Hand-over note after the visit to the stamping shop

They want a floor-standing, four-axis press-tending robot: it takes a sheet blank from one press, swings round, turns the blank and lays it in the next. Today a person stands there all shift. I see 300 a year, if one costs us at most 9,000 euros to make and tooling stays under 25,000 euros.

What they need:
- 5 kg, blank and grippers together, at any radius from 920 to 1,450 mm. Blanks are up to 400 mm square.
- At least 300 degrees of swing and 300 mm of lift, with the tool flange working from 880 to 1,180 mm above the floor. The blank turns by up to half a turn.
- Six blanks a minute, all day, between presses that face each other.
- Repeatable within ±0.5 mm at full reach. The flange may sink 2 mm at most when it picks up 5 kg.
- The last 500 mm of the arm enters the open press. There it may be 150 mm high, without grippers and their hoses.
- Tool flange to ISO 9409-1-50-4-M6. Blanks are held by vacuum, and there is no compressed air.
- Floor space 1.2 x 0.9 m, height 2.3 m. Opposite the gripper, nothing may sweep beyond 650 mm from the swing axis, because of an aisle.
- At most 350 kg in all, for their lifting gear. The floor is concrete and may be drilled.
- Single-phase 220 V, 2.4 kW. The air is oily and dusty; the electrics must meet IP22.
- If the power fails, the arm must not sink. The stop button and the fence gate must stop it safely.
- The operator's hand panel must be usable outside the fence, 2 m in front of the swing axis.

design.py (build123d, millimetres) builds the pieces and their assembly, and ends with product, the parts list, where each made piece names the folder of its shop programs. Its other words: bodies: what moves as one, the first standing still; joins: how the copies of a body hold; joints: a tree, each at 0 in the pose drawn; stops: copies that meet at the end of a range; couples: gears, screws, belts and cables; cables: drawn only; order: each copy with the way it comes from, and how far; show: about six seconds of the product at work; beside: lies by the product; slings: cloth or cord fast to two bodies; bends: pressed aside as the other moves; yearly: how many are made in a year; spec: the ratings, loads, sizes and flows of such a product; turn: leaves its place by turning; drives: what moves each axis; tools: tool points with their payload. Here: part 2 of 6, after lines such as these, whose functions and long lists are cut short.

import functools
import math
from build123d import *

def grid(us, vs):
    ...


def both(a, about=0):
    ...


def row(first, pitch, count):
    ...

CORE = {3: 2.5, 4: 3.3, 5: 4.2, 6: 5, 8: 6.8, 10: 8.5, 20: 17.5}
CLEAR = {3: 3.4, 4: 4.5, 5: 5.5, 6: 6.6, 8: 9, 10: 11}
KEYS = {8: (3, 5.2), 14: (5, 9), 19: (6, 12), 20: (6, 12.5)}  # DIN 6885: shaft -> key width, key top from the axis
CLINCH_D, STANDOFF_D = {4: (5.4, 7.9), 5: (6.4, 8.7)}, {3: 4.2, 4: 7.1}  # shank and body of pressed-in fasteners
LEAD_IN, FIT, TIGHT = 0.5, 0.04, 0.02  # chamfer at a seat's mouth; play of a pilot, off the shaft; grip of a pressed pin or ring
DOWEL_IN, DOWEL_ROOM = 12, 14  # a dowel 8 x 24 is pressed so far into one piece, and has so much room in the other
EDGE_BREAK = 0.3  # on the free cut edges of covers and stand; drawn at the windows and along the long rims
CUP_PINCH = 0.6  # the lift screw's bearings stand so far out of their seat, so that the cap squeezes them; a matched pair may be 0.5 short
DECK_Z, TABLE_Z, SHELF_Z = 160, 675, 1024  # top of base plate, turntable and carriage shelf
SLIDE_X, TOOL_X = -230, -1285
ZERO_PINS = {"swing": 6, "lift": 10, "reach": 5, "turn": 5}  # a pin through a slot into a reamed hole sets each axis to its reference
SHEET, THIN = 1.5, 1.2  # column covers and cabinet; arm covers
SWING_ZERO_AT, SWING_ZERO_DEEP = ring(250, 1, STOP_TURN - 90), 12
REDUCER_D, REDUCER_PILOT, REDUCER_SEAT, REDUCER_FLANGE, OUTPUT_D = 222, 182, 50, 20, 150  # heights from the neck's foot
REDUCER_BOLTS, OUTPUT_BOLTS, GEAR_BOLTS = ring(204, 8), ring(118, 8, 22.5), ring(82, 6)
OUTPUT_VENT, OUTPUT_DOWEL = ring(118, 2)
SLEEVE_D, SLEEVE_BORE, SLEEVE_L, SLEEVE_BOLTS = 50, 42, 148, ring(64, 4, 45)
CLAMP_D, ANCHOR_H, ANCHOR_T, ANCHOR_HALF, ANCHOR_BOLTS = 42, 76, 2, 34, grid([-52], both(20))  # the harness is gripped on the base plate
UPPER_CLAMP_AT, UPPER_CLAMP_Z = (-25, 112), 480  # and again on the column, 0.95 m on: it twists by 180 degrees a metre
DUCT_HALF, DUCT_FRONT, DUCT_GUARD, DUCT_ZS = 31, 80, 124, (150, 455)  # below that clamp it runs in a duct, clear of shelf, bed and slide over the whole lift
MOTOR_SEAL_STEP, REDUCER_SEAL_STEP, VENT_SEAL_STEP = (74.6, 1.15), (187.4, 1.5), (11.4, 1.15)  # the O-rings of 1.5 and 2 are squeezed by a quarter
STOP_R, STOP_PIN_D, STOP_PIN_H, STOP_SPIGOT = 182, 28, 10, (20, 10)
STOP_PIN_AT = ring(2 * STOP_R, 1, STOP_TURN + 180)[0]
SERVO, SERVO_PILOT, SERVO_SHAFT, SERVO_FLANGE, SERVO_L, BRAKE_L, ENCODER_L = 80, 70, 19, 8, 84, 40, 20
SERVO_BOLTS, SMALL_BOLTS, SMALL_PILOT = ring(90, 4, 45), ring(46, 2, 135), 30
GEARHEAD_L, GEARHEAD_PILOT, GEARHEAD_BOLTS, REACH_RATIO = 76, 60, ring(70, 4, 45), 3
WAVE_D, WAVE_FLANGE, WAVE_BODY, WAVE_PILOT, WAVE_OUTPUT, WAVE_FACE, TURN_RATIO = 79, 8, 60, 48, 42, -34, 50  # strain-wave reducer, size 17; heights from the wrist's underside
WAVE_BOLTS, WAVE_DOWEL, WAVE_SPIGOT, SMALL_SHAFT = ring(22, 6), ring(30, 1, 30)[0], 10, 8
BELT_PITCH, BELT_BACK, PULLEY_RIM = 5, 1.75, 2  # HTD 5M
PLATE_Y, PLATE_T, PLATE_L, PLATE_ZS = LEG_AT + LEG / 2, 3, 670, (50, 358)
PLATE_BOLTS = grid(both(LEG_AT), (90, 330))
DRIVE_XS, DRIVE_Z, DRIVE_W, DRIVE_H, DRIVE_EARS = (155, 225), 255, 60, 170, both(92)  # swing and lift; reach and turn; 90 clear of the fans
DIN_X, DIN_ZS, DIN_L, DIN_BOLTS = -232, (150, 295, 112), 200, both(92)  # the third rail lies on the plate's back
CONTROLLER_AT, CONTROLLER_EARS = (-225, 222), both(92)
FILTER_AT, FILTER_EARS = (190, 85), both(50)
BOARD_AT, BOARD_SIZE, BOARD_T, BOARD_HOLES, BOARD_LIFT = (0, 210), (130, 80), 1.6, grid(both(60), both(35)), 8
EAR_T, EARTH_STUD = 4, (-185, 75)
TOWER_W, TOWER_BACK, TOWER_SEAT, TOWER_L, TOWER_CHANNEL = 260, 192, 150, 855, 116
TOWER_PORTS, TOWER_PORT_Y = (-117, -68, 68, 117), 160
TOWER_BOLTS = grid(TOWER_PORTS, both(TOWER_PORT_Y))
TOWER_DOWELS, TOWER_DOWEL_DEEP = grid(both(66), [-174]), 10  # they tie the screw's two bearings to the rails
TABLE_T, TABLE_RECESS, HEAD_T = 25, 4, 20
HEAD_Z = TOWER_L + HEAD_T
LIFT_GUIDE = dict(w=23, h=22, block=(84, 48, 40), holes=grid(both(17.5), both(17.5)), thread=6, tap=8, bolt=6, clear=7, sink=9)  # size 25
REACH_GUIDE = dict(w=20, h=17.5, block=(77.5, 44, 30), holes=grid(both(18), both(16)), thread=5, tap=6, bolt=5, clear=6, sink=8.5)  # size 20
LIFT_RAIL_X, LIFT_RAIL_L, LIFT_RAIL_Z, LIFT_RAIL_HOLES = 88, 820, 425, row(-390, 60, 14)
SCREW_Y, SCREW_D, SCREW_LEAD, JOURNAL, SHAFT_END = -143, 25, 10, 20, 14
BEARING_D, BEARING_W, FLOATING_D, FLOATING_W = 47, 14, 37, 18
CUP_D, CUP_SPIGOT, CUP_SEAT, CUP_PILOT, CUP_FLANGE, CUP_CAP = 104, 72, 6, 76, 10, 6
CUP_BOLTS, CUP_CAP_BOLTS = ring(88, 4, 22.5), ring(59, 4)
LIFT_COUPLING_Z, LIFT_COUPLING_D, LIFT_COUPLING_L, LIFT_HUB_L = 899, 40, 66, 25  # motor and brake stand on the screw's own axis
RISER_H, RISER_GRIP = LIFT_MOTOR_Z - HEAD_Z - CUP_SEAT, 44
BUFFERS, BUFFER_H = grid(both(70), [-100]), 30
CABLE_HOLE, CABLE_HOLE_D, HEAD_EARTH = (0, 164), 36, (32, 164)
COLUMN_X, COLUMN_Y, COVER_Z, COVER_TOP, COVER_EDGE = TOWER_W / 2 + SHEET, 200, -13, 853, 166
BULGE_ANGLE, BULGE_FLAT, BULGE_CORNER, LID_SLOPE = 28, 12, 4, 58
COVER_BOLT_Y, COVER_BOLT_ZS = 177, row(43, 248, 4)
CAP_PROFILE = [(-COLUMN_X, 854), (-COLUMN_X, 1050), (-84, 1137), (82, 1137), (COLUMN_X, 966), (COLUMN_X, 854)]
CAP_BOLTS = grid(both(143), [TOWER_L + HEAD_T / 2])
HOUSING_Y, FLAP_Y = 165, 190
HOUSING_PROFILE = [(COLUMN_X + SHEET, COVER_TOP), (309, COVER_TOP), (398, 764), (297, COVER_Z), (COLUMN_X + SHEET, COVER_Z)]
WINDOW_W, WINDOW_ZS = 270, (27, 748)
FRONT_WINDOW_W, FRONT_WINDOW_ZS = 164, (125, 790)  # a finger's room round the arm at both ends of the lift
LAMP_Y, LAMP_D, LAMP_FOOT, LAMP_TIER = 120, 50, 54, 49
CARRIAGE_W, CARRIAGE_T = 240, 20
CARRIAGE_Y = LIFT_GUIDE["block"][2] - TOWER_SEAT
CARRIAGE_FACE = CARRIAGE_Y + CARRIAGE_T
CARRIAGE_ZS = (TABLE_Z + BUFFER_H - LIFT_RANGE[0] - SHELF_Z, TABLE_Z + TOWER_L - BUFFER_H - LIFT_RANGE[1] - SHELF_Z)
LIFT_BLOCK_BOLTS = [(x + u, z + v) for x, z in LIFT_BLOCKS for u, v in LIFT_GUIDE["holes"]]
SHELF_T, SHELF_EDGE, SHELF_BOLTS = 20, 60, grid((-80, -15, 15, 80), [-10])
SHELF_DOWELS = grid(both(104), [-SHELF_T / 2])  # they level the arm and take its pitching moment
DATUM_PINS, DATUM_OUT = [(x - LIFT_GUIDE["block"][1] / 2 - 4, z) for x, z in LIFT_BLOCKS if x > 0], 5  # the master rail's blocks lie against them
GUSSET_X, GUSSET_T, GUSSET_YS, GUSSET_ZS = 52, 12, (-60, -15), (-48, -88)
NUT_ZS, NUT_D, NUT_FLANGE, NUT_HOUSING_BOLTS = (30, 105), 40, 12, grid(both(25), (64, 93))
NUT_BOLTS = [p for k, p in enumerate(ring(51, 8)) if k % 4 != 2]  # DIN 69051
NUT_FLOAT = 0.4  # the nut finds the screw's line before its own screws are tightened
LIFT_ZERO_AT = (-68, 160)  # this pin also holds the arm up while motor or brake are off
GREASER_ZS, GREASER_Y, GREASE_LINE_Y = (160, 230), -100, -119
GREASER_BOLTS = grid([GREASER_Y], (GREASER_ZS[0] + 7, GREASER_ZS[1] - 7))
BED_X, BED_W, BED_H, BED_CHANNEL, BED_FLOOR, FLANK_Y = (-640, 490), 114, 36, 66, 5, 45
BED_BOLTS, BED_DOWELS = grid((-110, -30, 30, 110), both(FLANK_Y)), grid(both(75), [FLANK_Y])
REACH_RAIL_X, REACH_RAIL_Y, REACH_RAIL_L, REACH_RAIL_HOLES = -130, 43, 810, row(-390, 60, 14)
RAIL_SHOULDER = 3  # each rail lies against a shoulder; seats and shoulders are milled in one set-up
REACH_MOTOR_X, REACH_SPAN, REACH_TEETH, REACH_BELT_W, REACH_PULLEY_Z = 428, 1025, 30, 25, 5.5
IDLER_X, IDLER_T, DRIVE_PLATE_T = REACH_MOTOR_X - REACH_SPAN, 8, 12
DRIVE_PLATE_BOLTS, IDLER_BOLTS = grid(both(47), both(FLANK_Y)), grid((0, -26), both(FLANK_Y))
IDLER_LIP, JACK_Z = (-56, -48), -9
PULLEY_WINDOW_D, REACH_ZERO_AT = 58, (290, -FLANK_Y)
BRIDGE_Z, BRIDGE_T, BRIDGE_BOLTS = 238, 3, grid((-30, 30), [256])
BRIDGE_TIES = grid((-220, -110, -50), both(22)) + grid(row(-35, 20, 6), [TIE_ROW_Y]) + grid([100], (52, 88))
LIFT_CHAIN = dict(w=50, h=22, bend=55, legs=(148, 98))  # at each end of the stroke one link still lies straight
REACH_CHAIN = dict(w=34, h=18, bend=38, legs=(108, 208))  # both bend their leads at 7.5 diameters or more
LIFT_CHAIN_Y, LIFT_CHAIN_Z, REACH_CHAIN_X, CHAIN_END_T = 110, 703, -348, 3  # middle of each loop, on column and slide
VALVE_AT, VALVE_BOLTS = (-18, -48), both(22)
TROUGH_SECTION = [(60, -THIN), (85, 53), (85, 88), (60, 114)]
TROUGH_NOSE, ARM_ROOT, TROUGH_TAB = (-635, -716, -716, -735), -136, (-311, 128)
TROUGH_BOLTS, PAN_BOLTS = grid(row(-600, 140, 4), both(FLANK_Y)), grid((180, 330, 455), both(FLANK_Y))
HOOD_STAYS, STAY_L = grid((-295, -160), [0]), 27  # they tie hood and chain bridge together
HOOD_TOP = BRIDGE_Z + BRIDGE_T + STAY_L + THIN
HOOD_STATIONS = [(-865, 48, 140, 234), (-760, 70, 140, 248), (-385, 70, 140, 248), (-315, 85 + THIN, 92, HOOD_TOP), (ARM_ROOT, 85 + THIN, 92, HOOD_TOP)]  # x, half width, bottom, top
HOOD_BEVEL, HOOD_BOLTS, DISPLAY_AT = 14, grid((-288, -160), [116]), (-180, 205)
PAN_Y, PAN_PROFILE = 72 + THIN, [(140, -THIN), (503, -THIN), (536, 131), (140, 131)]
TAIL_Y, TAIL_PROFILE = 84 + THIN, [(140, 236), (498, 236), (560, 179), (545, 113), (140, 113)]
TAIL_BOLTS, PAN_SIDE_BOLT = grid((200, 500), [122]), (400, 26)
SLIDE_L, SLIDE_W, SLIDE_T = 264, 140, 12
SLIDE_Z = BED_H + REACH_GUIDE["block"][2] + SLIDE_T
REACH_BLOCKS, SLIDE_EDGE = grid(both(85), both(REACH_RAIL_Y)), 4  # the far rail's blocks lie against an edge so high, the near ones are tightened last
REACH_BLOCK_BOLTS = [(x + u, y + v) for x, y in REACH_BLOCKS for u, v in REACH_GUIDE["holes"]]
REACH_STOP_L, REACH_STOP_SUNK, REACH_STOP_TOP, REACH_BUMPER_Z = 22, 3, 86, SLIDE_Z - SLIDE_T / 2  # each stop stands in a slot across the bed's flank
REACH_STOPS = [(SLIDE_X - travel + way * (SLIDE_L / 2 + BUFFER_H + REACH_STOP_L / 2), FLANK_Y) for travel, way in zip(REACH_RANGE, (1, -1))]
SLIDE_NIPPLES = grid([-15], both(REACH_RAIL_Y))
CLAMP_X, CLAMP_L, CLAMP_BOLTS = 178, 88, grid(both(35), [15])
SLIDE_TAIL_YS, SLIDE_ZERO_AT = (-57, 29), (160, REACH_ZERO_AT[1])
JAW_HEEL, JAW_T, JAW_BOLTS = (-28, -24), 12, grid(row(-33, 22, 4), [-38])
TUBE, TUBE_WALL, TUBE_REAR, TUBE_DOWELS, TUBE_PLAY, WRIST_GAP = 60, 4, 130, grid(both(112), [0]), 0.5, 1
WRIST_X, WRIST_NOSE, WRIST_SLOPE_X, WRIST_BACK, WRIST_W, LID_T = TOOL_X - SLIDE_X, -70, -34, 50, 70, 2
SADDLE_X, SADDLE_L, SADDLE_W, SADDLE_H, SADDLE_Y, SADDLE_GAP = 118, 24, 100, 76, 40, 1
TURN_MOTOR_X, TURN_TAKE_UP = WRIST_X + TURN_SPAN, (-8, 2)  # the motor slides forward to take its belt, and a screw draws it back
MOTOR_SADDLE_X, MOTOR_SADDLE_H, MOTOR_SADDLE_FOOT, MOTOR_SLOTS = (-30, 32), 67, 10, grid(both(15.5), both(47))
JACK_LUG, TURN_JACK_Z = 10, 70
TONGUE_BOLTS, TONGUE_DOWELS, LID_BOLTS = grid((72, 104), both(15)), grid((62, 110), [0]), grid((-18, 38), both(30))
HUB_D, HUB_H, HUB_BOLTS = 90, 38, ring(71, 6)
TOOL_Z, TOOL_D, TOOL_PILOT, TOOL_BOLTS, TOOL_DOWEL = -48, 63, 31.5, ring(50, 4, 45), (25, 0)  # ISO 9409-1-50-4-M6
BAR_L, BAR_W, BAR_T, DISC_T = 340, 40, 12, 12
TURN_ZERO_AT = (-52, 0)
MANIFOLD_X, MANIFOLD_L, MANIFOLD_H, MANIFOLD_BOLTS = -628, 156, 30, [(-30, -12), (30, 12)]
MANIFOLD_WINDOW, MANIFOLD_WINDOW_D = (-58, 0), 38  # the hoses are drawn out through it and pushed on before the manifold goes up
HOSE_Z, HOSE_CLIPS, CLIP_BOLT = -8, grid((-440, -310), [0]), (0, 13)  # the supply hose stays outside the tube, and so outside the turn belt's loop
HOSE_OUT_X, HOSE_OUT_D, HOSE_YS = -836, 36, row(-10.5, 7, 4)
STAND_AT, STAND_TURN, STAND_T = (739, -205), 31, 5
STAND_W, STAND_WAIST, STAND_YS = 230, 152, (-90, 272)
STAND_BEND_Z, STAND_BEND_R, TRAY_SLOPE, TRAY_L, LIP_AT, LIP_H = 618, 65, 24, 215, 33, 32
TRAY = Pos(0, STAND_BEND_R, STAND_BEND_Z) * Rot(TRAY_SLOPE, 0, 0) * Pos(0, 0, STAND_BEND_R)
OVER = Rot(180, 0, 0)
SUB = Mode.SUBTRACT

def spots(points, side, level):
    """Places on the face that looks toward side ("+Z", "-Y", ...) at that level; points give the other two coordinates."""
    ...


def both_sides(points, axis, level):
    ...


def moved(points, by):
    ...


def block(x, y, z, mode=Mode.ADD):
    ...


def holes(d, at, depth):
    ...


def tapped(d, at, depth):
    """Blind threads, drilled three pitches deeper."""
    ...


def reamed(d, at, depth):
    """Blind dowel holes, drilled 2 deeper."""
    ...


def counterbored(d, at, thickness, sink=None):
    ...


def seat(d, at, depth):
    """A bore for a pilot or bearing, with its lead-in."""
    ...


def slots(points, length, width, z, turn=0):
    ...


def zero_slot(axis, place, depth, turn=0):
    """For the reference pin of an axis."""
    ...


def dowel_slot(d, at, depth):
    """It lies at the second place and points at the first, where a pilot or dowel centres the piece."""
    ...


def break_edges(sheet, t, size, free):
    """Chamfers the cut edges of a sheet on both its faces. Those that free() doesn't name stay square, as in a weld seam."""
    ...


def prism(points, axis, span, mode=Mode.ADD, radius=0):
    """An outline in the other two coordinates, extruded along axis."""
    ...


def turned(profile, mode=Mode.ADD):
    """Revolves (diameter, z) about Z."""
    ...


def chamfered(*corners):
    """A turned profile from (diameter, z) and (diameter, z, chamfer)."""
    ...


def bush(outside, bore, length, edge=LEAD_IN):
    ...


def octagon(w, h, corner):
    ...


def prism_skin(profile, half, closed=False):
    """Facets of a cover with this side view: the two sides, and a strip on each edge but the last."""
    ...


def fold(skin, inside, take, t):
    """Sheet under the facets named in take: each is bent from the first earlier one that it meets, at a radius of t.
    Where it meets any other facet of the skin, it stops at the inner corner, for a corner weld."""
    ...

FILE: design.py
def make_electrical_plate():
    with BuildPart() as plate:
        prism(octagon(PLATE_L, PLATE_ZS[1] - PLATE_ZS[0], 5), "Y", (0, PLATE_T))
        middle = (0, -sum(PLATE_ZS) / 2)
        holes(CLEAR[4], spots(moved(PLATE_BOLTS, middle), "-Y", 0), PLATE_T)
        holes(CLINCH_D[4][0], spots(moved(DRIVE_BOLTS + DIN_RAIL_BOLTS + BACK_RAIL_BOLTS + BACK_BOLTS, middle), "-Y", 0), PLATE_T)
        holes(STANDOFF_D[3], spots(moved(moved(BOARD_HOLES, BOARD_AT), middle), "-Y", 0), PLATE_T)
        holes(5, spots(moved([EARTH_STUD], middle), "-Y", 0), PLATE_T)
        holes(PORT_D, spots(moved(PLATE_PORTS, middle), "-Y", 0), PLATE_T)
    return plate.part


DRIVE_BOLTS = grid(DRIVE_XS, [DRIVE_Z + e for e in DRIVE_EARS])
DIN_RAIL_BOLTS, BACK_RAIL_BOLTS = [grid([DIN_X + e for e in DIN_BOLTS], levels) for levels in (DIN_ZS[:2], DIN_ZS[2:])]
BACK_BOLTS = [(x + e, z) for (x, z), ears in ((CONTROLLER_AT, CONTROLLER_EARS), (FILTER_AT, FILTER_EARS)) for e in ears]
PORT_D, PLATE_PORTS = 50, [(-34, 110), (34, 110), (0, 295)]


def make_interface_board():
    with BuildPart() as board:
        with BuildSketch():
            Rectangle(*BOARD_SIZE)
            with Locations(*BOARD_HOLES):
                Circle(1.6, mode=SUB)
        extrude(amount=BOARD_T)
    return board.part


# ---- Column
TABLE_SLOT = (8, spots([(0, 0), OUTPUT_DOWEL], "-Z", TABLE_RECESS - TABLE_T), DOWEL_ROOM)


def make_turntable():
    with BuildPart() as table:
        with BuildSketch():
            RectangleRounded(TOWER_W, 2 * TOWER_BACK, 4)
        extrude(amount=-TABLE_T)
        seat(OUTPUT_D, spots([(0, 0)], "-Z", -TABLE_T), TABLE_RECESS)
        seat(SLEEVE_D + 0.1, spots([(0, 0)], "+Z", 0), TABLE_T)
        counterbored(10, spots(OUTPUT_BOLTS, "+Z", 0), TABLE_T)
        counterbored(8, spots(TOWER_BOLTS, "-Z", -TABLE_T), TABLE_T)
        counterbored(8, spots([STOP_PIN_AT], "+Z", 0), TABLE_T)
        seat(STOP_SPIGOT[0], spots([STOP_PIN_AT], "-Z", -TABLE_T), STOP_SPIGOT[1])
        seat(FLOATING_D - 2 * TIGHT, spots([(0, SCREW_Y)], "+Z", 0), FLOATING_W)
        holes(31, spots([(0, SCREW_Y)], "+Z", 0), FLOATING_W + 2)
        reamed(6 + TIGHT, spots(TOWER_DOWELS, "+Z", 0), TOWER_DOWEL_DEEP + 1)
        dowel_slot(*TABLE_SLOT)
        holes(ZERO_PINS["swing"] + TIGHT, spots(SWING_ZERO_AT, "+Z", 0), TABLE_T)
        holes(6, spots([OUTPUT_VENT], "+Z", 0), TABLE_T)
        holes(VENT_SEAL_STEP[0], spots([OUTPUT_VENT], "-Z", TABLE_RECESS - TABLE_T), VENT_SEAL_STEP[1])
        tapped(4, spots(SLEEVE_BOLTS, "+Z", 0), 10)
        tapped(6, spots(BUFFERS, "+Z", 0), 14)
    return table.part


TOWER_SEAT_WALL, TOWER_SIDE_WALL, TOWER_WALL, SHOULDER, TOWER_TAP = 9, 7, 4.5, (5, 3), 23
TOWER_PORT_TAPS = [p for side, z in (("+Z", TOWER_L), ("-Z", 0)) for p in spots(grid(TOWER_PORTS, [-TOWER_PORT_Y]), side, z)]
TOWER_COVER_TAPS = both_sides(grid([-COVER_BOLT_Y], COVER_BOLT_ZS), "X", TOWER_W / 2)
TOWER_DOWEL_HOLES = (6 - TIGHT, spots(TOWER_DOWELS, "+Z", TOWER_L) + spots(TOWER_DOWELS, "-Z", 0), TOWER_DOWEL_DEEP + 2)
HEAD_SIDE_TAPS = (4, both_sides(moved(CAP_BOLTS, (0, -TOWER_L)), "X", TOWER_W / 2), 10)


def tower_section(stock=0):
    """Two hollow flanks and a web; stock is left on the rail seats and their shoulders for milling."""
    edge, channel, rail_edge = TOWER_W / 2, TOWER_CHANNEL / 2, LIFT_RAIL_X + LIFT_GUIDE["w"] / 2
    seat_y, back = -TOWER_SEAT, -TOWER_BACK
    half = [(edge, back), (edge, seat_y), (rail_edge + SHOULDER[0], seat_y), (rail_edge + SHOULDER[0], seat_y + SHOULDER[1]), (rail_edge - stock, seat_y + SHOULDER[1]),
            (rail_edge - stock, seat_y + stock), (channel, seat_y + stock), (channel, back + TOWER_WALL)]
    void = [(channel + TOWER_WALL, back + TOWER_WALL), (edge - TOWER_SIDE_WALL, back + TOWER_WALL), (edge - TOWER_SIDE_WALL, seat_y - 18), (TOWER_PORTS[3] - 8, seat_y - 18),
            (TOWER_PORTS[3] - 8, seat_y - TOWER_SEAT_WALL), (TOWER_PORTS[2] + 8, seat_y - TOWER_SEAT_WALL), (TOWER_PORTS[2] + 8, seat_y - 18), (channel + TOWER_WALL, seat_y - 18)]
    with BuildSketch() as voids:
        Polygon(*void, align=None)
        fillet(voids.vertices(), 3)
        with Locations(TOWER_DOWELS[1]):
            RectangleRounded(14, 15, 3, mode=SUB)  # a boss for the dowels
        mirror(about=Plane.YZ)
    with BuildSketch() as section:
        Polygon(*half, *[(-x, y) for x, y in half[::-1]], align=None)
        add(voids.sketch, mode=SUB)
        with Locations(*grid(TOWER_PORTS, [-TOWER_PORT_Y])):
            Circle(CORE[8] / 2, mode=SUB)
    return section.sketch


def make_tower():
    with BuildPart() as tower:
        extrude(tower_section(), TOWER_L, dir=(0, 0, 1))
        holes(8, TOWER_PORT_TAPS, TOWER_TAP)
        holes(6, spots(grid(both(LIFT_RAIL_X), [LIFT_RAIL_Z + h for h in LIFT_RAIL_HOLES]), "+Y", -TOWER_SEAT), TOWER_SEAT_WALL)
        holes(4, TOWER_COVER_TAPS, TOWER_SIDE_WALL)
        holes(*TOWER_DOWEL_HOLES)
        holes(ZERO_PINS["lift"] + TIGHT, spots(moved([LIFT_ZERO_AT], (0, SHELF_Z - TABLE_Z)), "+Y", -TOWER_SEAT), 15)
    return tower.part


def make_head_plate():
    with BuildPart() as plate:
        with BuildSketch():
            RectangleRounded(TOWER_W, 2 * TOWER_BACK, 4)
            with Locations((0, 40)):
                RectangleRounded(120, 160, 30, mode=SUB)  # airs the motor's cap
        extrude(amount=HEAD_T)
        holes(CLEAR[8], spots(TOWER_BOLTS, "+Z", HEAD_T), HEAD_T)
        seat(CUP_SPIGOT, spots([(0, SCREW_Y)], "+Z", HEAD_T), HEAD_T)
        seat(CABLE_HOLE_D, spots([CABLE_HOLE], "+Z", HEAD_T), HEAD_T)
        holes(6, spots(moved(CUP_BOLTS, (0, SCREW_Y)) + BUFFERS, "+Z", HEAD_T), HEAD_T)
        holes(5, spots([HEAD_EARTH], "+Z", HEAD_T), HEAD_T)
        holes(6 + TIGHT, spots(TOWER_DOWELS, "+Z", HEAD_T), HEAD_T)
        tapped(*HEAD_SIDE_TAPS)
    return plate.part


CUP_FLOOR, CUP_TOP = CUP_FLANGE - 2 * BEARING_W, CUP_FLANGE - CUP_PINCH
CUP_PROFILE = chamfered((40, CUP_FLOOR - 6, LEAD_IN), (CUP_SPIGOT - FIT, CUP_FLOOR - 6, 1), (CUP_SPIGOT - FIT, 0), (CUP_D, 0, LEAD_IN), (CUP_D, CUP_SEAT, LEAD_IN), (CUP_PILOT - FIT, CUP_SEAT),
                        (CUP_PILOT - FIT, CUP_TOP, LEAD_IN), (BEARING_D, CUP_TOP, LEAD_IN), (BEARING_D, CUP_FLOOR), (40, CUP_FLOOR))
CUP_TAPS = (5, spots(CUP_CAP_BOLTS, "+Z", CUP_TOP), 12)
CUP_CAP_PROFILE = bush(CUP_SPIGOT, 40, CUP_CAP)
RISER_PROFILE = chamfered((CUP_PILOT, 0, LEAD_IN), (CUP_D, 0, LEAD_IN), (CUP_D, RISER_H, LEAD_IN), (SERVO_PILOT, RISER_H, LEAD_IN), (SERVO_PILOT, 18), (CUP_PILOT, 18))
LIFT_COUPLING_TAPS = [(5, spots([(0, z)], "+X", LIFT_COUPLING_D / 2), LIFT_COUPLING_D / 2 - KEYS[bore][1]) for z, bore in ((LIFT_HUB_L / 2, SHAFT_END), (LIFT_COUPLING_L - LIFT_HUB_L / 2, SERVO_SHAFT))]
RISER_KEY_HOLE = (10, spots([(0, LIFT_COUPLING_Z + LIFT_COUPLING_L - LIFT_HUB_L / 2 - HEAD_Z - CUP_SEAT)], "+Y", CUP_D / 2), CUP_D / 4)


def make_bearing_cup():
    with BuildPart() as cup:
        turned(CUP_PROFILE)
        holes(CLEAR[6], spots(CUP_BOLTS, "+Z", CUP_SEAT), CUP_SEAT)
        tapped(*CUP_TAPS)
    return cup.part


def make_bearing_cap():
    with BuildPart() as cap:
        turned(CUP_CAP_PROFILE)
        holes(CLEAR[5], spots(CUP_CAP_BOLTS, "+Z", CUP_CAP), CUP_CAP)
    return cap.part


def make_motor_riser():
    """It centres the motor on the bearing cup, and shuts the coupling in."""
    with BuildPart() as riser:
        turned(RISER_PROFILE)
        counterbored(6, spots(CUP_BOLTS, "+Z", RISER_H), RISER_H, RISER_H - RISER_GRIP)
        tapped(6, spots(SERVO_BOLTS, "+Z", RISER_H), 14)
        holes(*RISER_KEY_HOLE)  # for the key of the coupling's upper screw
    return riser.part


def chain_bolts(chain):
    return both(chain["w"] / 2 + 6)


LIFT_CHAIN_HALF = LIFT_CHAIN["bend"] + LIFT_CHAIN["h"] / 2 + CHAIN_END_T
LIFT_CHAIN_BOLT_ZS = [LIFT_CHAIN_Z - leg + 12 for leg in LIFT_CHAIN["legs"]]
RISER_T, RISER_BOLT_ZS = 2, [LIFT_RAIL_Z + LIFT_RAIL_HOLES[k] for k in (8, 9)]
RISER_CHAIN_BOLTS = spots(grid([LIFT_CHAIN_Y + b for b in chain_bolts(LIFT_CHAIN)], LIFT_CHAIN_BOLT_ZS[:1]), "+X", -LIFT_CHAIN_HALF)


def make_cable_riser():
    """An angle on the far tower: it carries the harness's upper clamp and the fixed end of the lift chain."""
    x, y, z, (near, far) = -LIFT_CHAIN_HALF, TOWER_SEAT, (UPPER_CLAMP_Z, UPPER_CLAMP_Z + 8, 600), (73, 142)
    tip = UPPER_CLAMP_AT[0] + CLAMP_D / 2 + 10
    skin = {"web": [(x, y, z[1]), (x, y, z[2]), (x, near, z[2]), (x, near, z[0]), (x, far, z[0]), (x, far, z[1])], "foot": [(x, y, z[1]), (x, y, z[2]), (-98, y, z[2]), (-98, y, z[1])],
            "shelf": [(u, v, z[0]) for u, v in ((x, near), (x, far), (tip, far), (tip, near + 16), (tip - 16, near))]}
    with BuildPart() as riser:
        fold(skin, (x - 50, 100, z[2]), list(skin), RISER_T)
        holes(CLEAR[6], spots(grid([-LIFT_RAIL_X], RISER_BOLT_ZS), "+Y", y), RISER_T)
        holes(CLEAR[4], RISER_CHAIN_BOLTS, RISER_T)
        holes(CLAMP_D, spots([UPPER_CLAMP_AT], "+Z", z[0]), RISER_T)
    return riser.part


DUCT_BOLTS = grid([-LIFT_RAIL_X], [LIFT_RAIL_Z + LIFT_RAIL_HOLES[k] for k in (3, 6)])


def make_cable_duct():
    """A channel on the far tower. The harness comes in through a bush in its floor, and can twist in it."""
    (left, right), y, back, (low, high) = both(DUCT_HALF, UPPER_CLAMP_AT[0]), DUCT_FRONT, TOWER_SEAT - SHEET, DUCT_ZS
    wall = lambda a, b: [(*a, low), (*b, low), (*b, high), (*a, high)]
    skin = {"front": wall((left, y), (right, y)), "web": wall((left, back), (left, y)), "guard": wall((right, y), (right, DUCT_GUARD)), "foot": wall((-98, back), (left, back)),
            "floor": [(left, y, low), (right, y, low), (right, DUCT_GUARD, low), (right - 12, back, low), (left, back, low)]}
    with BuildPart() as duct:
        fold(skin, (UPPER_CLAMP_AT[0], back, high), list(skin), SHEET)
        holes(CLEAR[6], spots(DUCT_BOLTS, "-Y", back), SHEET)
        holes(SLEEVE_BORE, spots([UPPER_CLAMP_AT], "-Z", low), SHEET)
    return duct.part


# ---- Column covers
def bulge(inset=0):
    """Plan of the side cover, from its flange round to its crown, at this depth under the skin."""
    a, corner = math.radians(BULGE_ANGLE), BULGE_CORNER
    centre = Vector(COLUMN_X - corner, corner - COLUMN_Y)
    normal, run = Vector(math.sin(a), -math.cos(a)), Vector(-math.cos(a), -math.sin(a))
    flat = centre + normal * corner + run * BULGE_FLAT
    radius = flat.X / math.sin(a)
    crown = flat - normal * radius + Vector(0, inset - radius)
    between = (normal + Vector(1, 0)).normalized()
    return [Vector(COLUMN_X - inset, -COVER_EDGE), *(centre + way * (corner - inset) for way in (Vector(1, 0), between, normal)), flat - normal * inset, crown]


def flipped(point):
    return Vector(-point.X, point.Y, point.Z)


LID_PLANE = Plane((0, bulge()[3].Y, COVER_TOP), (1, 0, 0), (0, -math.sin(math.radians(LID_SLOPE)), math.cos(math.radians(LID_SLOPE))))


def bulge_body():
    """The room that the curved face encloses, up to the sloping lid."""
    *_, start, flat, crown = bulge()
    with BuildPart() as body:
        with BuildSketch(Plane.XY.offset(COVER_Z)):
            with BuildLine():
                Polyline(flat, start, flipped(start), flipped(flat))
                ThreePointArc(flipped(flat), crown, flat)
            make_face()
        extrude(amount=COVER_TOP - COVER_Z + 1, dir=(0, 0, 1))
        split(bisect_by=LID_PLANE, keep=Keep.BOTTOM)
    return body.part


def make_side_cover():
    outer, inner = bulge(), bulge(SHEET)
    with BuildPart() as cover:
        with BuildSketch(Plane.XY.offset(COVER_Z)):
            with BuildLine():
                Polyline(outer[1], outer[0], inner[0], inner[1])
                ThreePointArc(*inner[1:4])
                Line(inner[3], outer[3])
                ThreePointArc(*outer[3:0:-1])
            make_face()
            mirror(about=Plane.YZ)
        extrude(amount=COVER_TOP - COVER_Z, dir=(0, 0, 1))
        for face in bulge_body().faces().filter_by(lambda f: abs(f.normal_at().Z) < 0.01 and f.normal_at().Y < 0):
            add(Solid.thicken(face, -SHEET))
        bolts = grid([-COVER_BOLT_Y], COVER_BOLT_ZS)
        holes(CLEAR[4], both_sides(bolts, "X", COLUMN_X), SHEET)
    return cover.part


def make_cover_lid():
    with BuildPart() as lid:
        extrude(bulge_body().faces().sort_by(Axis.Z)[-1], SHEET)
        split(bisect_by=Plane(LID_PLANE.from_local_coords((0, -(COLUMN_Y + 0.2 + LID_PLANE.origin.Y) / LID_PLANE.y_dir.Y, 0)), z_dir=LID_PLANE.y_dir), keep=Keep.BOTTOM)  # clear of the cap
    return lid.part


def cap_sheet(take, edge):
    with BuildPart() as sheet:
        fold(prism_skin(CAP_PROFILE, COLUMN_Y), (0, 0, 1000), take, SHEET)
        holes(CLEAR[4], both_sides(CAP_BOLTS, "X", COLUMN_X), SHEET)
        holes(20.5, spots([(0, LAMP_Y)], "+Z", CAP_PROFILE[2][1]), SHEET)
        break_edges(sheet, SHEET, edge, lambda at: at.Z < CAP_PROFILE[0][1] + SHEET)
    return sheet.part


def make_cap_arch(edge=EDGE_BREAK):
    return cap_sheet([2, "near", "far"], edge)


def make_cap_front(edge=EDGE_BREAK):
    return cap_sheet([0, 1], edge)


def make_cap_back(edge=EDGE_BREAK):
    return cap_sheet([4, 3], edge)


def housing_sheet(take, edge):
    skin, x = prism_skin(HOUSING_PROFILE, HOUSING_Y), COLUMN_X + SHEET
    for name, s in (("near flap", -1), ("far flap", 1)):
        skin[name] = [(x, s * HOUSING_Y, COVER_Z), (x, s * FLAP_Y, COVER_Z), (x, s * FLAP_Y, COVER_TOP), (x, s * HOUSING_Y, COVER_TOP)]
    (x1, z1), (x0, z0) = HOUSING_PROFILE[2:4]
    slope = Vector(x1 - x0, 0, z1 - z0).normalized()
    with BuildPart() as sheet:
        fold(skin, (200, 0, 400), take, SHEET)
        holes(CLEAR[4], spots(grid(both(COVER_BOLT_Y), COVER_BOLT_ZS), "+X", x), SHEET)
        with BuildSketch(Plane((x0, 0, z0), (0, 1, 0), Vector(0, 1, 0).cross(slope))), Locations((0, (sum(WINDOW_ZS) / 2 - z0) / slope.Z)):
            RectangleRounded(WINDOW_W, (WINDOW_ZS[1] - WINDOW_ZS[0]) / slope.Z, 3)
        extrude(amount=-SHEET, mode=SUB)
        break_edges(sheet, SHEET, edge, lambda at: abs(abs(at.Y) - HOUSING_Y) > 15)  # the window, and the rims that lie on the column
    return sheet.part


def make_housing_wrap(edge=EDGE_BREAK):
    return housing_sheet([2, 1, 0, 3], edge)


def make_housing_near_side(edge=EDGE_BREAK):
    return housing_sheet(["near", "near flap"], edge)


def make_housing_far_side(edge=EDGE_BREAK):
    return housing_sheet(["far", "far flap"], edge)


def make_front_panel(edge=EDGE_BREAK):
    x, sill, half = -COLUMN_X - SHEET, COVER_Z + SHEET, FRONT_WINDOW_W / 2 + 6
    outline = [(half, sill), (half, sill + 6), (FLAP_Y, sill + 6), (FLAP_Y, COVER_TOP)]
    skin = {"face": [(x, y, z) for y, z in outline + [(-y, z) for y, z in outline[::-1]]],
            "sill": [(x, half, sill), (x, -half, sill), (x - 34, -half, sill), (x - 34, half, sill)]}  # the front bellows stands on it
    with BuildPart() as panel:
        fold(skin, (0, 0, 400), ["face", "sill"], SHEET)
        holes(CLEAR[4], spots(grid(both(COVER_BOLT_Y), COVER_BOLT_ZS), "-X", x), SHEET)
        prism(grid([-FRONT_WINDOW_W / 2], FRONT_WINDOW_ZS) + grid([FRONT_WINDOW_W / 2], FRONT_WINDOW_ZS[::-1]), "X", (x, x + SHEET), SUB, 8)
        break_edges(panel, SHEET, edge, lambda at: at.Z > sill + 5)
    return panel.part


# ---- Carriage and bed
GREASER_TAPS = (4, spots(moved(GREASER_BOLTS, (-CARRIAGE_Y, 0)), "+X", CARRIAGE_W / 2), 12)
SHELF_SLOT = (8, spots(SHELF_DOWELS, "+Y", CARRIAGE_T), DOWEL_ROOM)


def make_carriage_plate():
    with BuildPart() as plate:
        with BuildSketch(Plane.XZ):
            with Locations((0, sum(CARRIAGE_ZS) / 2)):
                RectangleRounded(CARRIAGE_W, CARRIAGE_ZS[1] - CARRIAGE_ZS[0], 6)
            with Locations((0, 175)):
                RectangleRounded(110, 110, 20, mode=SUB)
        extrude(amount=-CARRIAGE_T)
        counterbored(6, spots(LIFT_BLOCK_BOLTS, "+Y", CARRIAGE_T), CARRIAGE_T)
        counterbored(8, spots(NUT_HOUSING_BOLTS, "+Y", CARRIAGE_T) + spots(SHELF_BOLTS, "-Y", 0), CARRIAGE_T)
        counterbored(6, spots(grid(both(GUSSET_X), GUSSET_ZS), "-Y", 0), CARRIAGE_T)
        tapped(6, spots(BRIDGE_BOLTS, "+Y", CARRIAGE_T), 12)
        tapped(*GREASER_TAPS)
        holes(8 + TIGHT, spots(SHELF_DOWELS[:1], "+Y", CARRIAGE_T), CARRIAGE_T)
        dowel_slot(*SHELF_SLOT)
        holes(8 - TIGHT, spots(DATUM_PINS, "+Y", CARRIAGE_T), CARRIAGE_T)
        zero_slot("lift", Pos(LIFT_ZERO_AT[0], 0, LIFT_ZERO_AT[1]) * Rot(90, 0, 0), CARRIAGE_T)
    return plate.part


def make_shelf():
    with BuildPart() as shelf:
        block(both(CARRIAGE_W / 2), (CARRIAGE_FACE, SHELF_EDGE), (-SHELF_T, 0))
        fillet(shelf.edges().filter_by(Axis.Z).group_by(Axis.Y)[-1], 6)
        holes(CLEAR[8], spots(BED_BOLTS, "+Z", 0), SHELF_T)
        counterbored(6, spots(grid(both(GUSSET_X), GUSSET_YS), "+Z", 0), SHELF_T)
        reamed(8 - TIGHT, spots(BED_DOWELS, "+Z", 0) + spots(SHELF_DOWELS, "-Y", CARRIAGE_FACE), 12)
        tapped(8, spots(SHELF_BOLTS, "-Y", CARRIAGE_FACE), 21)
    return shelf.part


GUSSET_TAPS = (6, spots(grid([0], GUSSET_YS), "+Z", -SHELF_T) + spots(grid([0], GUSSET_ZS), "-Y", CARRIAGE_FACE), 14)
BED_DOWEL_HOLES = (8 + TIGHT, spots(BED_DOWELS, "-Z", 0), 15)
BED_SIDE_TAPS = (4, both_sides([PAN_SIDE_BOLT], "Y", BED_W / 2), 9)
BED_ZERO_HOLE = (ZERO_PINS["reach"] + TIGHT, spots([REACH_ZERO_AT], "+Z", BED_H), 15)


def make_gusset(stock=0):
    """Stock is left on its two square edges for milling."""
    top, bottom, back = -SHELF_T, CARRIAGE_ZS[0], CARRIAGE_FACE - stock
    with BuildPart() as gusset:
        prism([(back, top + stock), (back, bottom), (CARRIAGE_FACE + 15, bottom), (45, top - 15), (45, top + stock)], "X", both(GUSSET_T / 2))
        if not stock:
            tapped(*GUSSET_TAPS)
    return gusset.part


def make_nut_housing():
    height = NUT_ZS[1] - NUT_ZS[0]
    with BuildPart() as housing:
        block(both(35), (-27, CARRIAGE_Y - SCREW_Y), (0, height))
        chamfer(housing.edges().filter_by(Axis.Z).group_by(Axis.Y)[0], 6)
        seat(NUT_D + NUT_FLOAT, spots([(0, 0)], "-Z", 0), height)
        tapped(6, spots(NUT_BOLTS, "-Z", 0), 15)
        tapped(8, spots(moved(NUT_HOUSING_BOLTS, (0, -NUT_ZS[0])), "+Y", CARRIAGE_Y - SCREW_Y), 16)
    return housing.part

def bed_section(stock=0):
    """Two flanks with a shoulder for the rails, and a channel for the belt; stock is left above and below for milling."""
    shoulder, top = REACH_RAIL_Y + REACH_GUIDE["w"] / 2 - stock, BED_H + stock
    half = [(BED_W / 2, -stock), (BED_W / 2, top + RAIL_SHOULDER), (shoulder, top + RAIL_SHOULDER), (shoulder, top), (BED_CHANNEL / 2, top), (BED_CHANNEL / 2, BED_FLOOR)]
    return half + [(-y, z) for y, z in half[::-1]]


def make_bed():
    with BuildPart() as bed:
        prism(bed_section(), "X", BED_X)
        for ends in zip(BED_X, both(REACH_RAIL_L / 2, REACH_RAIL_X)):
            block(ends, both(BED_W / 2), (BED_H, BED_H + RAIL_SHOULDER), SUB)
        rails = grid([REACH_RAIL_X + h for h in REACH_RAIL_HOLES], both(REACH_RAIL_Y))
        tapped(5, spots(rails + moved(IDLER_BOLTS, (IDLER_X, 0)), "+Z", BED_H), 14)
        tapped(6, spots(moved(DRIVE_PLATE_BOLTS, (REACH_MOTOR_X, 0)), "+Z", BED_H), 15)
        tapped(8, spots(BED_BOLTS, "-Z", 0), 17)
        for x, y in REACH_STOPS:
            block(both(REACH_STOP_L / 2 + 0.05, x), (0, BED_W), (BED_H - REACH_STOP_SUNK, BED_H), SUB)
        counterbored(8, spots(REACH_STOPS, "-Z", 0), BED_H)
        holes(PULLEY_WINDOW_D, spots(grid((IDLER_X, REACH_MOTOR_X), [0]), "-Z", 0), BED_FLOOR)
        holes(*BED_ZERO_HOLE)
        tapped(5, spots(TROUGH_BOLTS + PAN_BOLTS, "-Z", 0), 11)
        holes(*BED_DOWEL_HOLES)
        tapped(*BED_SIDE_TAPS)
    return bed.part


def make_reach_stop():
    foot = BED_H - REACH_STOP_SUNK
    with BuildPart() as stop:
        block(both(REACH_STOP_L / 2), both((BED_W - BED_CHANNEL) / 4), (foot, REACH_STOP_TOP))
        tapped(8, spots([(0, 0)], "-Z", foot), 23)
        tapped(6, spots([(0, REACH_BUMPER_Z)], "-X", -REACH_STOP_L / 2), 12)
    return stop.part


def make_drive_plate():
    with BuildPart() as plate:
        with BuildSketch():
            RectangleRounded(112, BED_W, 5)
        extrude(amount=DRIVE_PLATE_T)
        seat(GEARHEAD_PILOT, spots([(0, 0)], "+Z", DRIVE_PLATE_T), 3.5)
        holes(30, spots([(0, 0)], "+Z", DRIVE_PLATE_T), DRIVE_PLATE_T)
        counterbored(6, spots(GEARHEAD_BOLTS, "-Z", 0), DRIVE_PLATE_T)
        holes(CLEAR[6], spots(DRIVE_PLATE_BOLTS, "+Z", DRIVE_PLATE_T), DRIVE_PLATE_T)
    return plate.part


def make_idler_plate():
    with BuildPart() as plate:
        block((IDLER_LIP[0], 13), both(BED_W / 2), (0, IDLER_T))
        block(IDLER_LIP, both(BED_W / 2), (2 * JACK_Z, 0))
        holes(10, spots([(0, 0)], "+Z", IDLER_T), IDLER_T)
        slots(IDLER_BOLTS, 13, CLEAR[5], (0, IDLER_T))
        holes(6, spots(grid(both(FLANK_Y), [JACK_Z]), "-X", IDLER_LIP[0]), IDLER_LIP[1] - IDLER_LIP[0])  # jack screws
    return plate.part


REACH_CHAIN_BOLT_XS = [REACH_CHAIN_X + leg - 12 for leg in REACH_CHAIN["legs"]]


def make_chain_bridge():
    """Spans the arm from the carriage plate, and carries an end of each chain and the valves."""
    z, back, tab, nose = BRIDGE_Z, CARRIAGE_FACE, LIFT_CHAIN_HALF, SLIDE_X + REACH_CHAIN_BOLT_XS[1] - 12
    plan = [(-55, back), (115, back), (115, 125), (90, 147), (tab, 147), (tab, 73), (tab + 9, 73), (tab + 9, 64), (-55, 64), (-90, 32), (nose, 32), (nose, -32), (-90, -32), (-55, -64)]
    skin = {"deck": [(x, y, z) for x, y in plan],
            "back": [(-55, back, z), (115, back, z), (115, back, z + 36), (-55, back, z + 36)],
            "tab": [(tab, 147, z), (tab, 73, z), (tab, 73, z + 66), (tab, 147, z + 66)]}
    with BuildPart() as bridge:
        fold(skin, (0, 0, z + 50), ["deck", "back", "tab"], BRIDGE_T)
        holes(CLEAR[6], spots(BRIDGE_BOLTS, "-Y", back), BRIDGE_T)
        holes(CLEAR[4], spots(grid([LIFT_CHAIN_Y + b for b in chain_bolts(LIFT_CHAIN)], [LIFT_CHAIN_BOLT_ZS[1] + TABLE_Z - SHELF_Z]), "-X", tab), BRIDGE_T)
        holes(CLEAR[4], spots(grid([SLIDE_X + REACH_CHAIN_BOLT_XS[1]], chain_bolts(REACH_CHAIN)) + moved(grid(VALVE_BOLTS, [0]), VALVE_AT) + HOOD_STAYS, "-Z", z), BRIDGE_T)
        holes(6, spots(BRIDGE_TIES, "-Z", z), BRIDGE_T)  # for cable ties
    return bridge.part


# ---- Arm covers
def make_trough(edge=EDGE_BREAK):
    (floor, waist, shoulder, rim), (tab_x, tab_z), skin = TROUGH_SECTION, TROUGH_TAB, {}
    skin["floor"] = [(x, y, floor[1]) for x, y in ((TROUGH_NOSE[0], -floor[0]), (ARM_ROOT, -floor[0]), (ARM_ROOT, floor[0]), (TROUGH_NOSE[0], floor[0]))]
    for s in (-1, 1):
        at = lambda x, corner: (x, s * corner[0], corner[1])
        wall = [(tab_x - 4, shoulder[1]), (tab_x - 4, shoulder[1] - 4), (tab_x, shoulder[1] - 4), (tab_x, tab_z), (ARM_ROOT, tab_z)]
        skin["bilge", s] = [at(TROUGH_NOSE[0], floor), at(ARM_ROOT, floor), at(ARM_ROOT, waist), at(TROUGH_NOSE[1], waist)]
        skin["wall", s] = [at(ARM_ROOT, waist), at(TROUGH_NOSE[1], waist), at(TROUGH_NOSE[2], shoulder), *[(x, s * waist[0], z) for x, z in wall]]
        skin["rim", s] = [at(TROUGH_NOSE[2], shoulder), at(tab_x - 4, shoulder), at(tab_x - 4, rim), at(TROUGH_NOSE[3], rim)]
    with BuildPart() as trough:
        fold(skin, (-400, 0, 60), list(skin), THIN)
        holes(CLEAR[5], spots(TROUGH_BOLTS, "+Z", 0), THIN)
        holes(CLINCH_D[4][0], both_sides(HOOD_BOLTS, "Y", waist[0]), THIN)
        break_edges(trough, THIN, edge, lambda at: at.Z > rim[1] - 2 * THIN and TROUGH_NOSE[2] < at.X < tab_x - 5)  # the rims along the slit
    return trough.part


def hood_sheet(bay, edge=0):
    """One bay of the hood between two stations; None is its nose."""
    rings = [[(x, -w, low), (x, -w, top - HOOD_BEVEL), (x, HOOD_BEVEL - w, top), (x, w - HOOD_BEVEL, top), (x, w, top - HOOD_BEVEL), (x, w, low)] for x, w, low, top in HOOD_STATIONS]
    skin = {None: rings[0]} | {(n, k): [a[k], a[k + 1], b[k + 1], b[k]] for n, (a, b) in enumerate(zip(rings, rings[1:])) for k in range(5)}
    side = HOOD_STATIONS[-1][1]
    with BuildPart() as sheet:
        fold(skin, (-500, 0, 180), [None] if bay is None else [(bay, k) for k in (2, 1, 3, 0, 4)], THIN)
        holes(CLEAR[4], both_sides(HOOD_BOLTS, "Y", side) + spots(HOOD_STAYS, "+Z", HOOD_TOP), THIN)
        block(both(16, DISPLAY_AT[0]), (-side, THIN - side), both(16, DISPLAY_AT[1]), SUB)  # pressure display
        break_edges(sheet, THIN, edge, lambda at: at.Z < HOOD_STATIONS[0][2] + THIN)  # the rims along the slit
    return sheet.part


def make_hood_nose():
    return hood_sheet(None)


def make_hood_taper(edge=EDGE_BREAK):
    return hood_sheet(0, edge)


def make_hood_middle(edge=EDGE_BREAK):
    return hood_sheet(1, edge)


def make_hood_flare():
    return hood_sheet(2)


def make_hood_root():
    return hood_sheet(3)


def pan_sheet(take):
    skin = prism_skin(PAN_PROFILE, PAN_Y)
    del skin[2]  # open above
    with BuildPart() as sheet:
        fold(skin, (300, 0, 60), take, THIN)
        holes(CLEAR[5], spots(PAN_BOLTS, "+Z", 0), THIN)
        for side, y in (("+Y", PAN_Y), ("-Y", -PAN_Y)):
            holes(CLEAR[4], spots([PAN_SIDE_BOLT], side, y), THIN)
            holes(STANDOFF_D[4], spots(TAIL_BOLTS, side, y), THIN)
    return sheet.part


def make_tail_pan():
    return pan_sheet([0, "near", "far"])


def make_pan_end():
    return pan_sheet([1])


def tail_sheet(take):
    skin = prism_skin(TAIL_PROFILE, TAIL_Y)
    del skin[3]  # open underneath
    with BuildPart() as sheet:
        fold(skin, (300, 0, 170), take, THIN)
        holes(CLEAR[4], both_sides(TAIL_BOLTS, "Y", TAIL_Y), THIN)
    return sheet.part


def make_tail_hood():
    return tail_sheet([0, "near", "far"])


def make_tail_end():
    return tail_sheet([1, 2])


# ---- Slide and wrist
def pulley_d(teeth):
    return teeth * BELT_PITCH / math.pi - 1.14


BELT_Y, CLAMP_EDGE = pulley_d(REACH_TEETH) / 2, BED_CHANNEL / 2 - 1
BELT_ZS = (REACH_PULLEY_Z + PULLEY_RIM - SLIDE_Z, REACH_PULLEY_Z + PULLEY_RIM + REACH_BELT_W - SLIDE_Z)
SADDLE_BOLTS, MOTOR_SADDLE_BOLTS = grid(both(SADDLE_X), both(SADDLE_Y)), moved(MOTOR_SLOTS, (TURN_MOTOR_X + sum(TURN_TAKE_UP) / 2, 0))
TAKE_UP = TURN_TAKE_UP[1] - TURN_TAKE_UP[0]
TURN_JACK_TAP = (5, spots([(0, TURN_JACK_Z)], "+X", MOTOR_SADDLE_X[1]), JACK_LUG)


def make_slide_plate():
    (front, rear), (near, far), tail = both(SLIDE_L / 2), both(SLIDE_W / 2), CLAMP_X + CLAMP_L / 2
    outline = [(front, near), (rear, near), (rear, SLIDE_TAIL_YS[0]), (tail, SLIDE_TAIL_YS[0]), (tail, SLIDE_TAIL_YS[1]), (rear, SLIDE_TAIL_YS[1]), (rear, far), (front, far)]
    with BuildPart() as plate:
        prism(outline, "Z", (-SLIDE_T - SLIDE_EDGE, 0), radius=6)
        block((front, tail), (near, REACH_RAIL_Y + REACH_GUIDE["block"][1] / 2), (-SLIDE_T - SLIDE_EDGE, -SLIDE_T), SUB)
        counterbored(5, spots(REACH_BLOCK_BOLTS + moved(CLAMP_BOLTS, (CLAMP_X, 0)), "+Z", 0), SLIDE_T)
        holes(6, spots(SADDLE_BOLTS + MOTOR_SADDLE_BOLTS + SLIDE_NIPPLES, "+Z", 0), SLIDE_T)
        reamed(6 - TIGHT, spots(TUBE_DOWELS, "+Z", 0), 7)
        zero_slot("reach", Pos(*SLIDE_ZERO_AT, 0), SLIDE_T, 90)
    return plate.part


def make_belt_clamp():
    back, edge = BELT_Y + BELT_BACK, CLAMP_EDGE
    with BuildPart() as clamp:
        prism([(6, -SLIDE_T), (6, -22), (back, -22), (back, BELT_ZS[0]), (edge, BELT_ZS[0]), (edge, -SLIDE_T)], "X", both(CLAMP_L / 2))
        holes(5, spots(CLAMP_BOLTS, "+Z", -SLIDE_T), 10)
        holes(5, spots(JAW_BOLTS, "+Y", edge), edge - back)
    return clamp.part


def make_clamp_jaw():
    """Its grooves take eight teeth of each of the belt's two ends. It rocks on its heel, so that the screws between heel and belt squeeze the belt."""
    with BuildPart() as jaw:
        block(both(CLAMP_L / 2), (BELT_Y - JAW_T, BELT_Y), (BELT_ZS[0], JAW_HEEL[1]))
        block(both(CLAMP_L / 2), (BELT_Y, BELT_Y + BELT_BACK), JAW_HEEL)
        with BuildSketch(Plane.XZ.offset(-BELT_Y)), Locations(*grid(row(-8 * BELT_PITCH, BELT_PITCH, 17), [sum(BELT_ZS) / 2 - 2])):
            SlotOverall(REACH_BELT_W + 7, 3.2, rotation=90)
        extrude(amount=2.1, mode=SUB)
        holes(CLEAR[5], spots(JAW_BOLTS, "-Y", BELT_Y - JAW_T), JAW_T)
    return jaw.part


def make_tube_saddle():
    """Its legs stop short of the slide plate, so that the screws draw it onto the tube."""
    with BuildPart() as saddle:
        block(both(SADDLE_L / 2), both(SADDLE_W / 2), (SADDLE_GAP, SADDLE_H))
        block(both(SADDLE_L / 2), both(TUBE / 2 + TUBE_PLAY), (0, TUBE), SUB)
        counterbored(6, spots(grid([0], both(SADDLE_Y)), "+Z", SADDLE_H), SADDLE_H)
        holes(CLEAR[5], spots([(0, TURN_JACK_Z)], "+X", SADDLE_L / 2), SADDLE_L)  # for the screw that tensions the turn belt
    return saddle.part


def make_motor_saddle():
    """It stands on the slide plate, clear of the tube; the lug behind the motor takes the jack screw."""
    top, roof, leg, rear = MOTOR_SADDLE_H, TUBE + TUBE_PLAY, TUBE / 2 + 9, MOTOR_SADDLE_X[1]
    with BuildPart() as saddle:
        block(MOTOR_SADDLE_X, both(leg), (0, top))
        block((rear - JACK_LUG, rear), both(leg), (top, SADDLE_H))
        block(MOTOR_SADDLE_X, both(MOTOR_SLOTS[1][1] + 8), (0, MOTOR_SADDLE_FOOT))
        block(MOTOR_SADDLE_X, both(TUBE / 2 + TUBE_PLAY), (0, roof), SUB)
        slots(MOTOR_SLOTS, TAKE_UP + CLEAR[6], CLEAR[6], (0, MOTOR_SADDLE_FOOT))
        seat(SMALL_PILOT, spots([(0, 0)], "+Z", top), top - roof)
        holes(4, [Pos(0, 0, top) * OVER * p for p in spots(SMALL_BOLTS, "-Z", 0)], top - roof)
        holes(*TURN_JACK_TAP)
    return saddle.part


TUBE_X = (WRIST_X + WRIST_BACK + WRIST_GAP, TUBE_REAR)
TUBE_SLOT = (6, spots(TUBE_DOWELS, "-Z", 0), TUBE_WALL)


def make_arm_tube():
    with BuildPart() as tube:
        with BuildSketch(Plane.YZ.offset(TUBE_X[0])), Locations((0, TUBE / 2)):
            Rectangle(TUBE, TUBE)
            Rectangle(TUBE - 2 * TUBE_WALL, TUBE - 2 * TUBE_WALL, mode=SUB)
        extrude(amount=TUBE_X[1] - TUBE_X[0])
        slots([(TURN_MOTOR_X + sum(TURN_TAKE_UP) / 2, 0)], 42 + TAKE_UP, 42, (TUBE - TUBE_WALL, TUBE))
        holes(4, spots(grid(REACH_CHAIN_BOLT_XS[:1], chain_bolts(REACH_CHAIN)), "+Z", TUBE), TUBE_WALL)
        holes(MANIFOLD_WINDOW_D, spots(moved([MANIFOLD_WINDOW], (MANIFOLD_X, 0)), "-Z", 0), TUBE_WALL)
        holes(HOSE_OUT_D, spots([(HOSE_OUT_X, 0)], "-Z", 0), TUBE_WALL)
        holes(4, spots(moved(MANIFOLD_BOLTS, (MANIFOLD_X, 0)) + moved(HOSE_CLIPS, CLIP_BOLT), "-Z", 0), TUBE_WALL)
        holes(6 + TIGHT, spots(TUBE_DOWELS[:1] + moved(TONGUE_DOWELS, (WRIST_X, 0)), "-Z", 0), TUBE_WALL)
        dowel_slot(*TUBE_SLOT)
        holes(CLEAR[6], spots(moved(TONGUE_BOLTS, (WRIST_X, 0)), "-Z", 0), TUBE_WALL)
    return tube.part


def make_wrist_housing():
    top = TUBE - LID_T
    with BuildPart() as housing:
        prism([(WRIST_NOSE, 0), (WRIST_BACK, 0), (WRIST_BACK, top), (WRIST_SLOPE_X, top), (WRIST_NOSE, 38)], "Y", both(WRIST_W / 2))
        block((WRIST_BACK, 118), both(TUBE / 2 - TUBE_WALL - TUBE_PLAY), (TUBE_WALL, 27))  # the tongue in the tube
        slots([(WRIST_BACK, 0)], 2 * WRIST_BACK + 50, 50, (30, top))
        holes(56, spots([(0, 0)], "+Z", top), top - 30)  # room to pass the belt over the pulley's flange
        seat(WAVE_PILOT, spots([(0, 0)], "-Z", 0), 11)
        holes(40, spots([(0, 0)], "-Z", 0), 30)
        tapped(4, spots(HUB_BOLTS, "-Z", 0), 14)
        reamed(ZERO_PINS["turn"] + TIGHT, spots([TURN_ZERO_AT], "-Z", 0), 12)
        tapped(6, spots(TONGUE_BOLTS, "-Z", TUBE_WALL), 15)
        reamed(6 - TIGHT, spots(TONGUE_DOWELS, "-Z", TUBE_WALL), 12)
        tapped(3, spots(LID_BOLTS, "+Z", top), 8)
    return housing.part


def make_wrist_lid():
    with BuildPart() as lid:
        with BuildSketch(), Locations(((WRIST_BACK + WRIST_SLOPE_X) / 2, 0)):
            RectangleRounded(WRIST_BACK - WRIST_SLOPE_X - 1, WRIST_W, 2)
        extrude(amount=LID_T)
        holes(CLEAR[3], spots(LID_BOLTS, "+Z", LID_T), LID_T)
    return lid.part


HUB_BORE, HUB_TOP, SPINDLE_FLANGE, TOOL_RECESS = WAVE_BODY + 1, -0.3, 9, 5  # the hub stops short of the housing, so that its screws clamp the reducer's flange
HUB_PROFILE = chamfered((HUB_BORE, -HUB_H, LEAD_IN), (HUB_D, -HUB_H, LEAD_IN), (HUB_D, HUB_TOP, LEAD_IN), (WAVE_D + 0.2, HUB_TOP, LEAD_IN), (WAVE_D + 0.2, -WAVE_FLANGE), (HUB_BORE, -WAVE_FLANGE, LEAD_IN))
SPINDLE_PROFILE = chamfered((0, TOOL_Z + TOOL_RECESS), (TOOL_PILOT, TOOL_Z + TOOL_RECESS), (TOOL_PILOT, TOOL_Z, LEAD_IN), (TOOL_D, TOOL_Z, LEAD_IN), (TOOL_D, TOOL_Z + SPINDLE_FLANGE, LEAD_IN),
                            (WAVE_OUTPUT - 2, TOOL_Z + SPINDLE_FLANGE), (WAVE_OUTPUT - 2, WAVE_FACE, LEAD_IN), (WAVE_SPIGOT - FIT, WAVE_FACE), (WAVE_SPIGOT - FIT, WAVE_FACE + 3, LEAD_IN), (0, WAVE_FACE + 3))
SPINDLE_DOWEL_HOLE = (4 - TIGHT, spots([WAVE_DOWEL], "+Z", WAVE_FACE), 5)
DISC_PROFILE = chamfered((0, -DISC_T), (TOOL_D + 3, -DISC_T, 2), (TOOL_D + 3, 0, LEAD_IN), (TOOL_PILOT - FIT, 0), (TOOL_PILOT - FIT, BAR_T + 4, LEAD_IN), (0, BAR_T + 4))


def make_wrist_hub():
    with BuildPart() as hub:
        turned(HUB_PROFILE)
        counterbored(4, spots(HUB_BOLTS, "-Z", -HUB_H), HUB_H - WAVE_FLANGE)
    return hub.part


def make_spindle():
    """The tool flange, screwed and dowelled to the reducer's output."""
    with BuildPart() as spindle:
        turned(SPINDLE_PROFILE)
        holes(6, spots(TOOL_BOLTS, "-Z", TOOL_Z), SPINDLE_FLANGE)
        holes(6 - TIGHT, spots([TOOL_DOWEL], "-Z", TOOL_Z), SPINDLE_FLANGE)
        counterbored(4, spots(WAVE_BOLTS, "-Z", TOOL_Z + TOOL_RECESS), WAVE_FACE - TOOL_Z - TOOL_RECESS)
        reamed(*SPINDLE_DOWEL_HOLE)
    return spindle.part


def make_tool_bar():
    with BuildPart() as bar:
        with BuildSketch() as plan:
            RectangleRounded(BAR_L, BAR_W, 6)
            Circle(TOOL_D / 2 + 3)
            fillet(plan.vertices().filter_by_position(Axis.X, -TOOL_D, TOOL_D), 12)
        extrude(amount=BAR_T)
        seat(TOOL_PILOT, spots([(0, 0)], "+Z", BAR_T), BAR_T)
        holes(CLEAR[6], spots(TOOL_BOLTS, "+Z", BAR_T), BAR_T)
        holes(6 + TIGHT, spots([TOOL_DOWEL], "+Z", BAR_T), BAR_T)
        zero_slot("turn", Pos(*TURN_ZERO_AT, BAR_T), BAR_T)
        slots(grid(both(111), [0]), 94, CLEAR[8], (0, BAR_T))  # for the cups or magnets of a job
    return bar.part


def make_tool_disc():
    with BuildPart() as disc:
        turned(DISC_PROFILE)
        counterbored(6, spots(TOOL_BOLTS, "-Z", -DISC_T), DISC_T)
    return disc.part


# ---- Pendant stand
def make_stand_sole():
    with BuildPart() as sole:
        with BuildSketch(), Locations((0, sum(STAND_YS) / 2)):
            RectangleRounded(STAND_W, STAND_YS[1] - STAND_YS[0], 3)
        extrude(amount=STAND_T)
    return sole.part


def make_stand_upright(edge=EDGE_BREAK):
    wide, waist = STAND_W / 2, STAND_WAIST / 2
    with BuildPart() as upright:
        with BuildSketch(Plane.XZ):
            with BuildLine():
                Polyline((0, STAND_T), (wide, STAND_T), (wide, 80))
                TangentArc((waist, 165), (wide, 80), tangent=(0, -1))
                Line((waist, 165), (waist, 495))
                TangentArc((waist, 495), (wide, 580), tangent=(0, 1))
                Polyline((wide, 580), (wide, STAND_BEND_Z), (0, STAND_BEND_Z))
                mirror(about=Plane.YZ)
            make_face()
        extrude(amount=STAND_T, dir=(0, 1, 0))
        revolve(upright.faces().sort_by(Axis.Z)[-1], Axis((0, STAND_BEND_R, STAND_BEND_Z), (-1, 0, 0)), 90 - TRAY_SLOPE)
        with BuildSketch(Plane(TRAY)) as tray:
            Rectangle(STAND_W, TRAY_L, align=(Align.CENTER, Align.MIN))
            fillet(tray.vertices().group_by(Axis.Y)[-1], 10)
        extrude(amount=-STAND_T)
        break_edges(upright, STAND_T, edge, lambda at: at.Z > 2 * STAND_T)
    return upright.part


def make_stand_lip():
    with BuildPart() as lip:
        block(both(STAND_W / 2), (-STAND_T, 0), (0, LIP_H))
        fillet(lip.edges().filter_by(Axis.Y).group_by(Axis.Z)[-1], 5)
    return lip.part


# ---- Standard parts
ORIGIN = [Location()]
GREASER_INLET = (6, spots([(GREASER_Y - 10, sum(GREASER_ZS) / 2)], "+X", CARRIAGE_W / 2 + 20), 8)


@functools.cache
def make_screw(standard, d, length):
    with BuildPart() as screw:
        tip = [(0, -length), (d - min(0.24 * d, 1.2), -length), (d, min(0.12 * d, 0.6) - length), (d, 0)]
        if standard == "ISO4762":
            head, top, key = {3: 5.5, 4: 7, 5: 8.5, 6: 10, 8: 13, 10: 16}[d], d, {3: 2.5, 4: 3, 5: 4, 6: 5, 8: 6, 10: 8}[d]
            turned(tip + [(head, 0), (head, 0.9 * d), (0.9 * head, d), (0, d)])
        elif standard == "ISO7380":
            head, top, key = {3: 5.7, 4: 7.6, 5: 9.5, 6: 10.5}[d], 0.55 * d, {3: 2, 4: 2.5, 5: 3, 6: 4}[d]
            turned(tip + [(head, 0), (head, 0.15 * top), (0.9 * head, 0.4 * top), (0.42 * head, top), (0, top)])
        else:
            top, key = 0, d / 2
            turned(tip + [(0, 0)])
        with BuildSketch(Plane.XY.offset(top)):
            RegularPolygon(key / 2, 6, major_radius=False)
        extrude(amount=-(top or d) * 0.55, mode=SUB)
    return screw.part
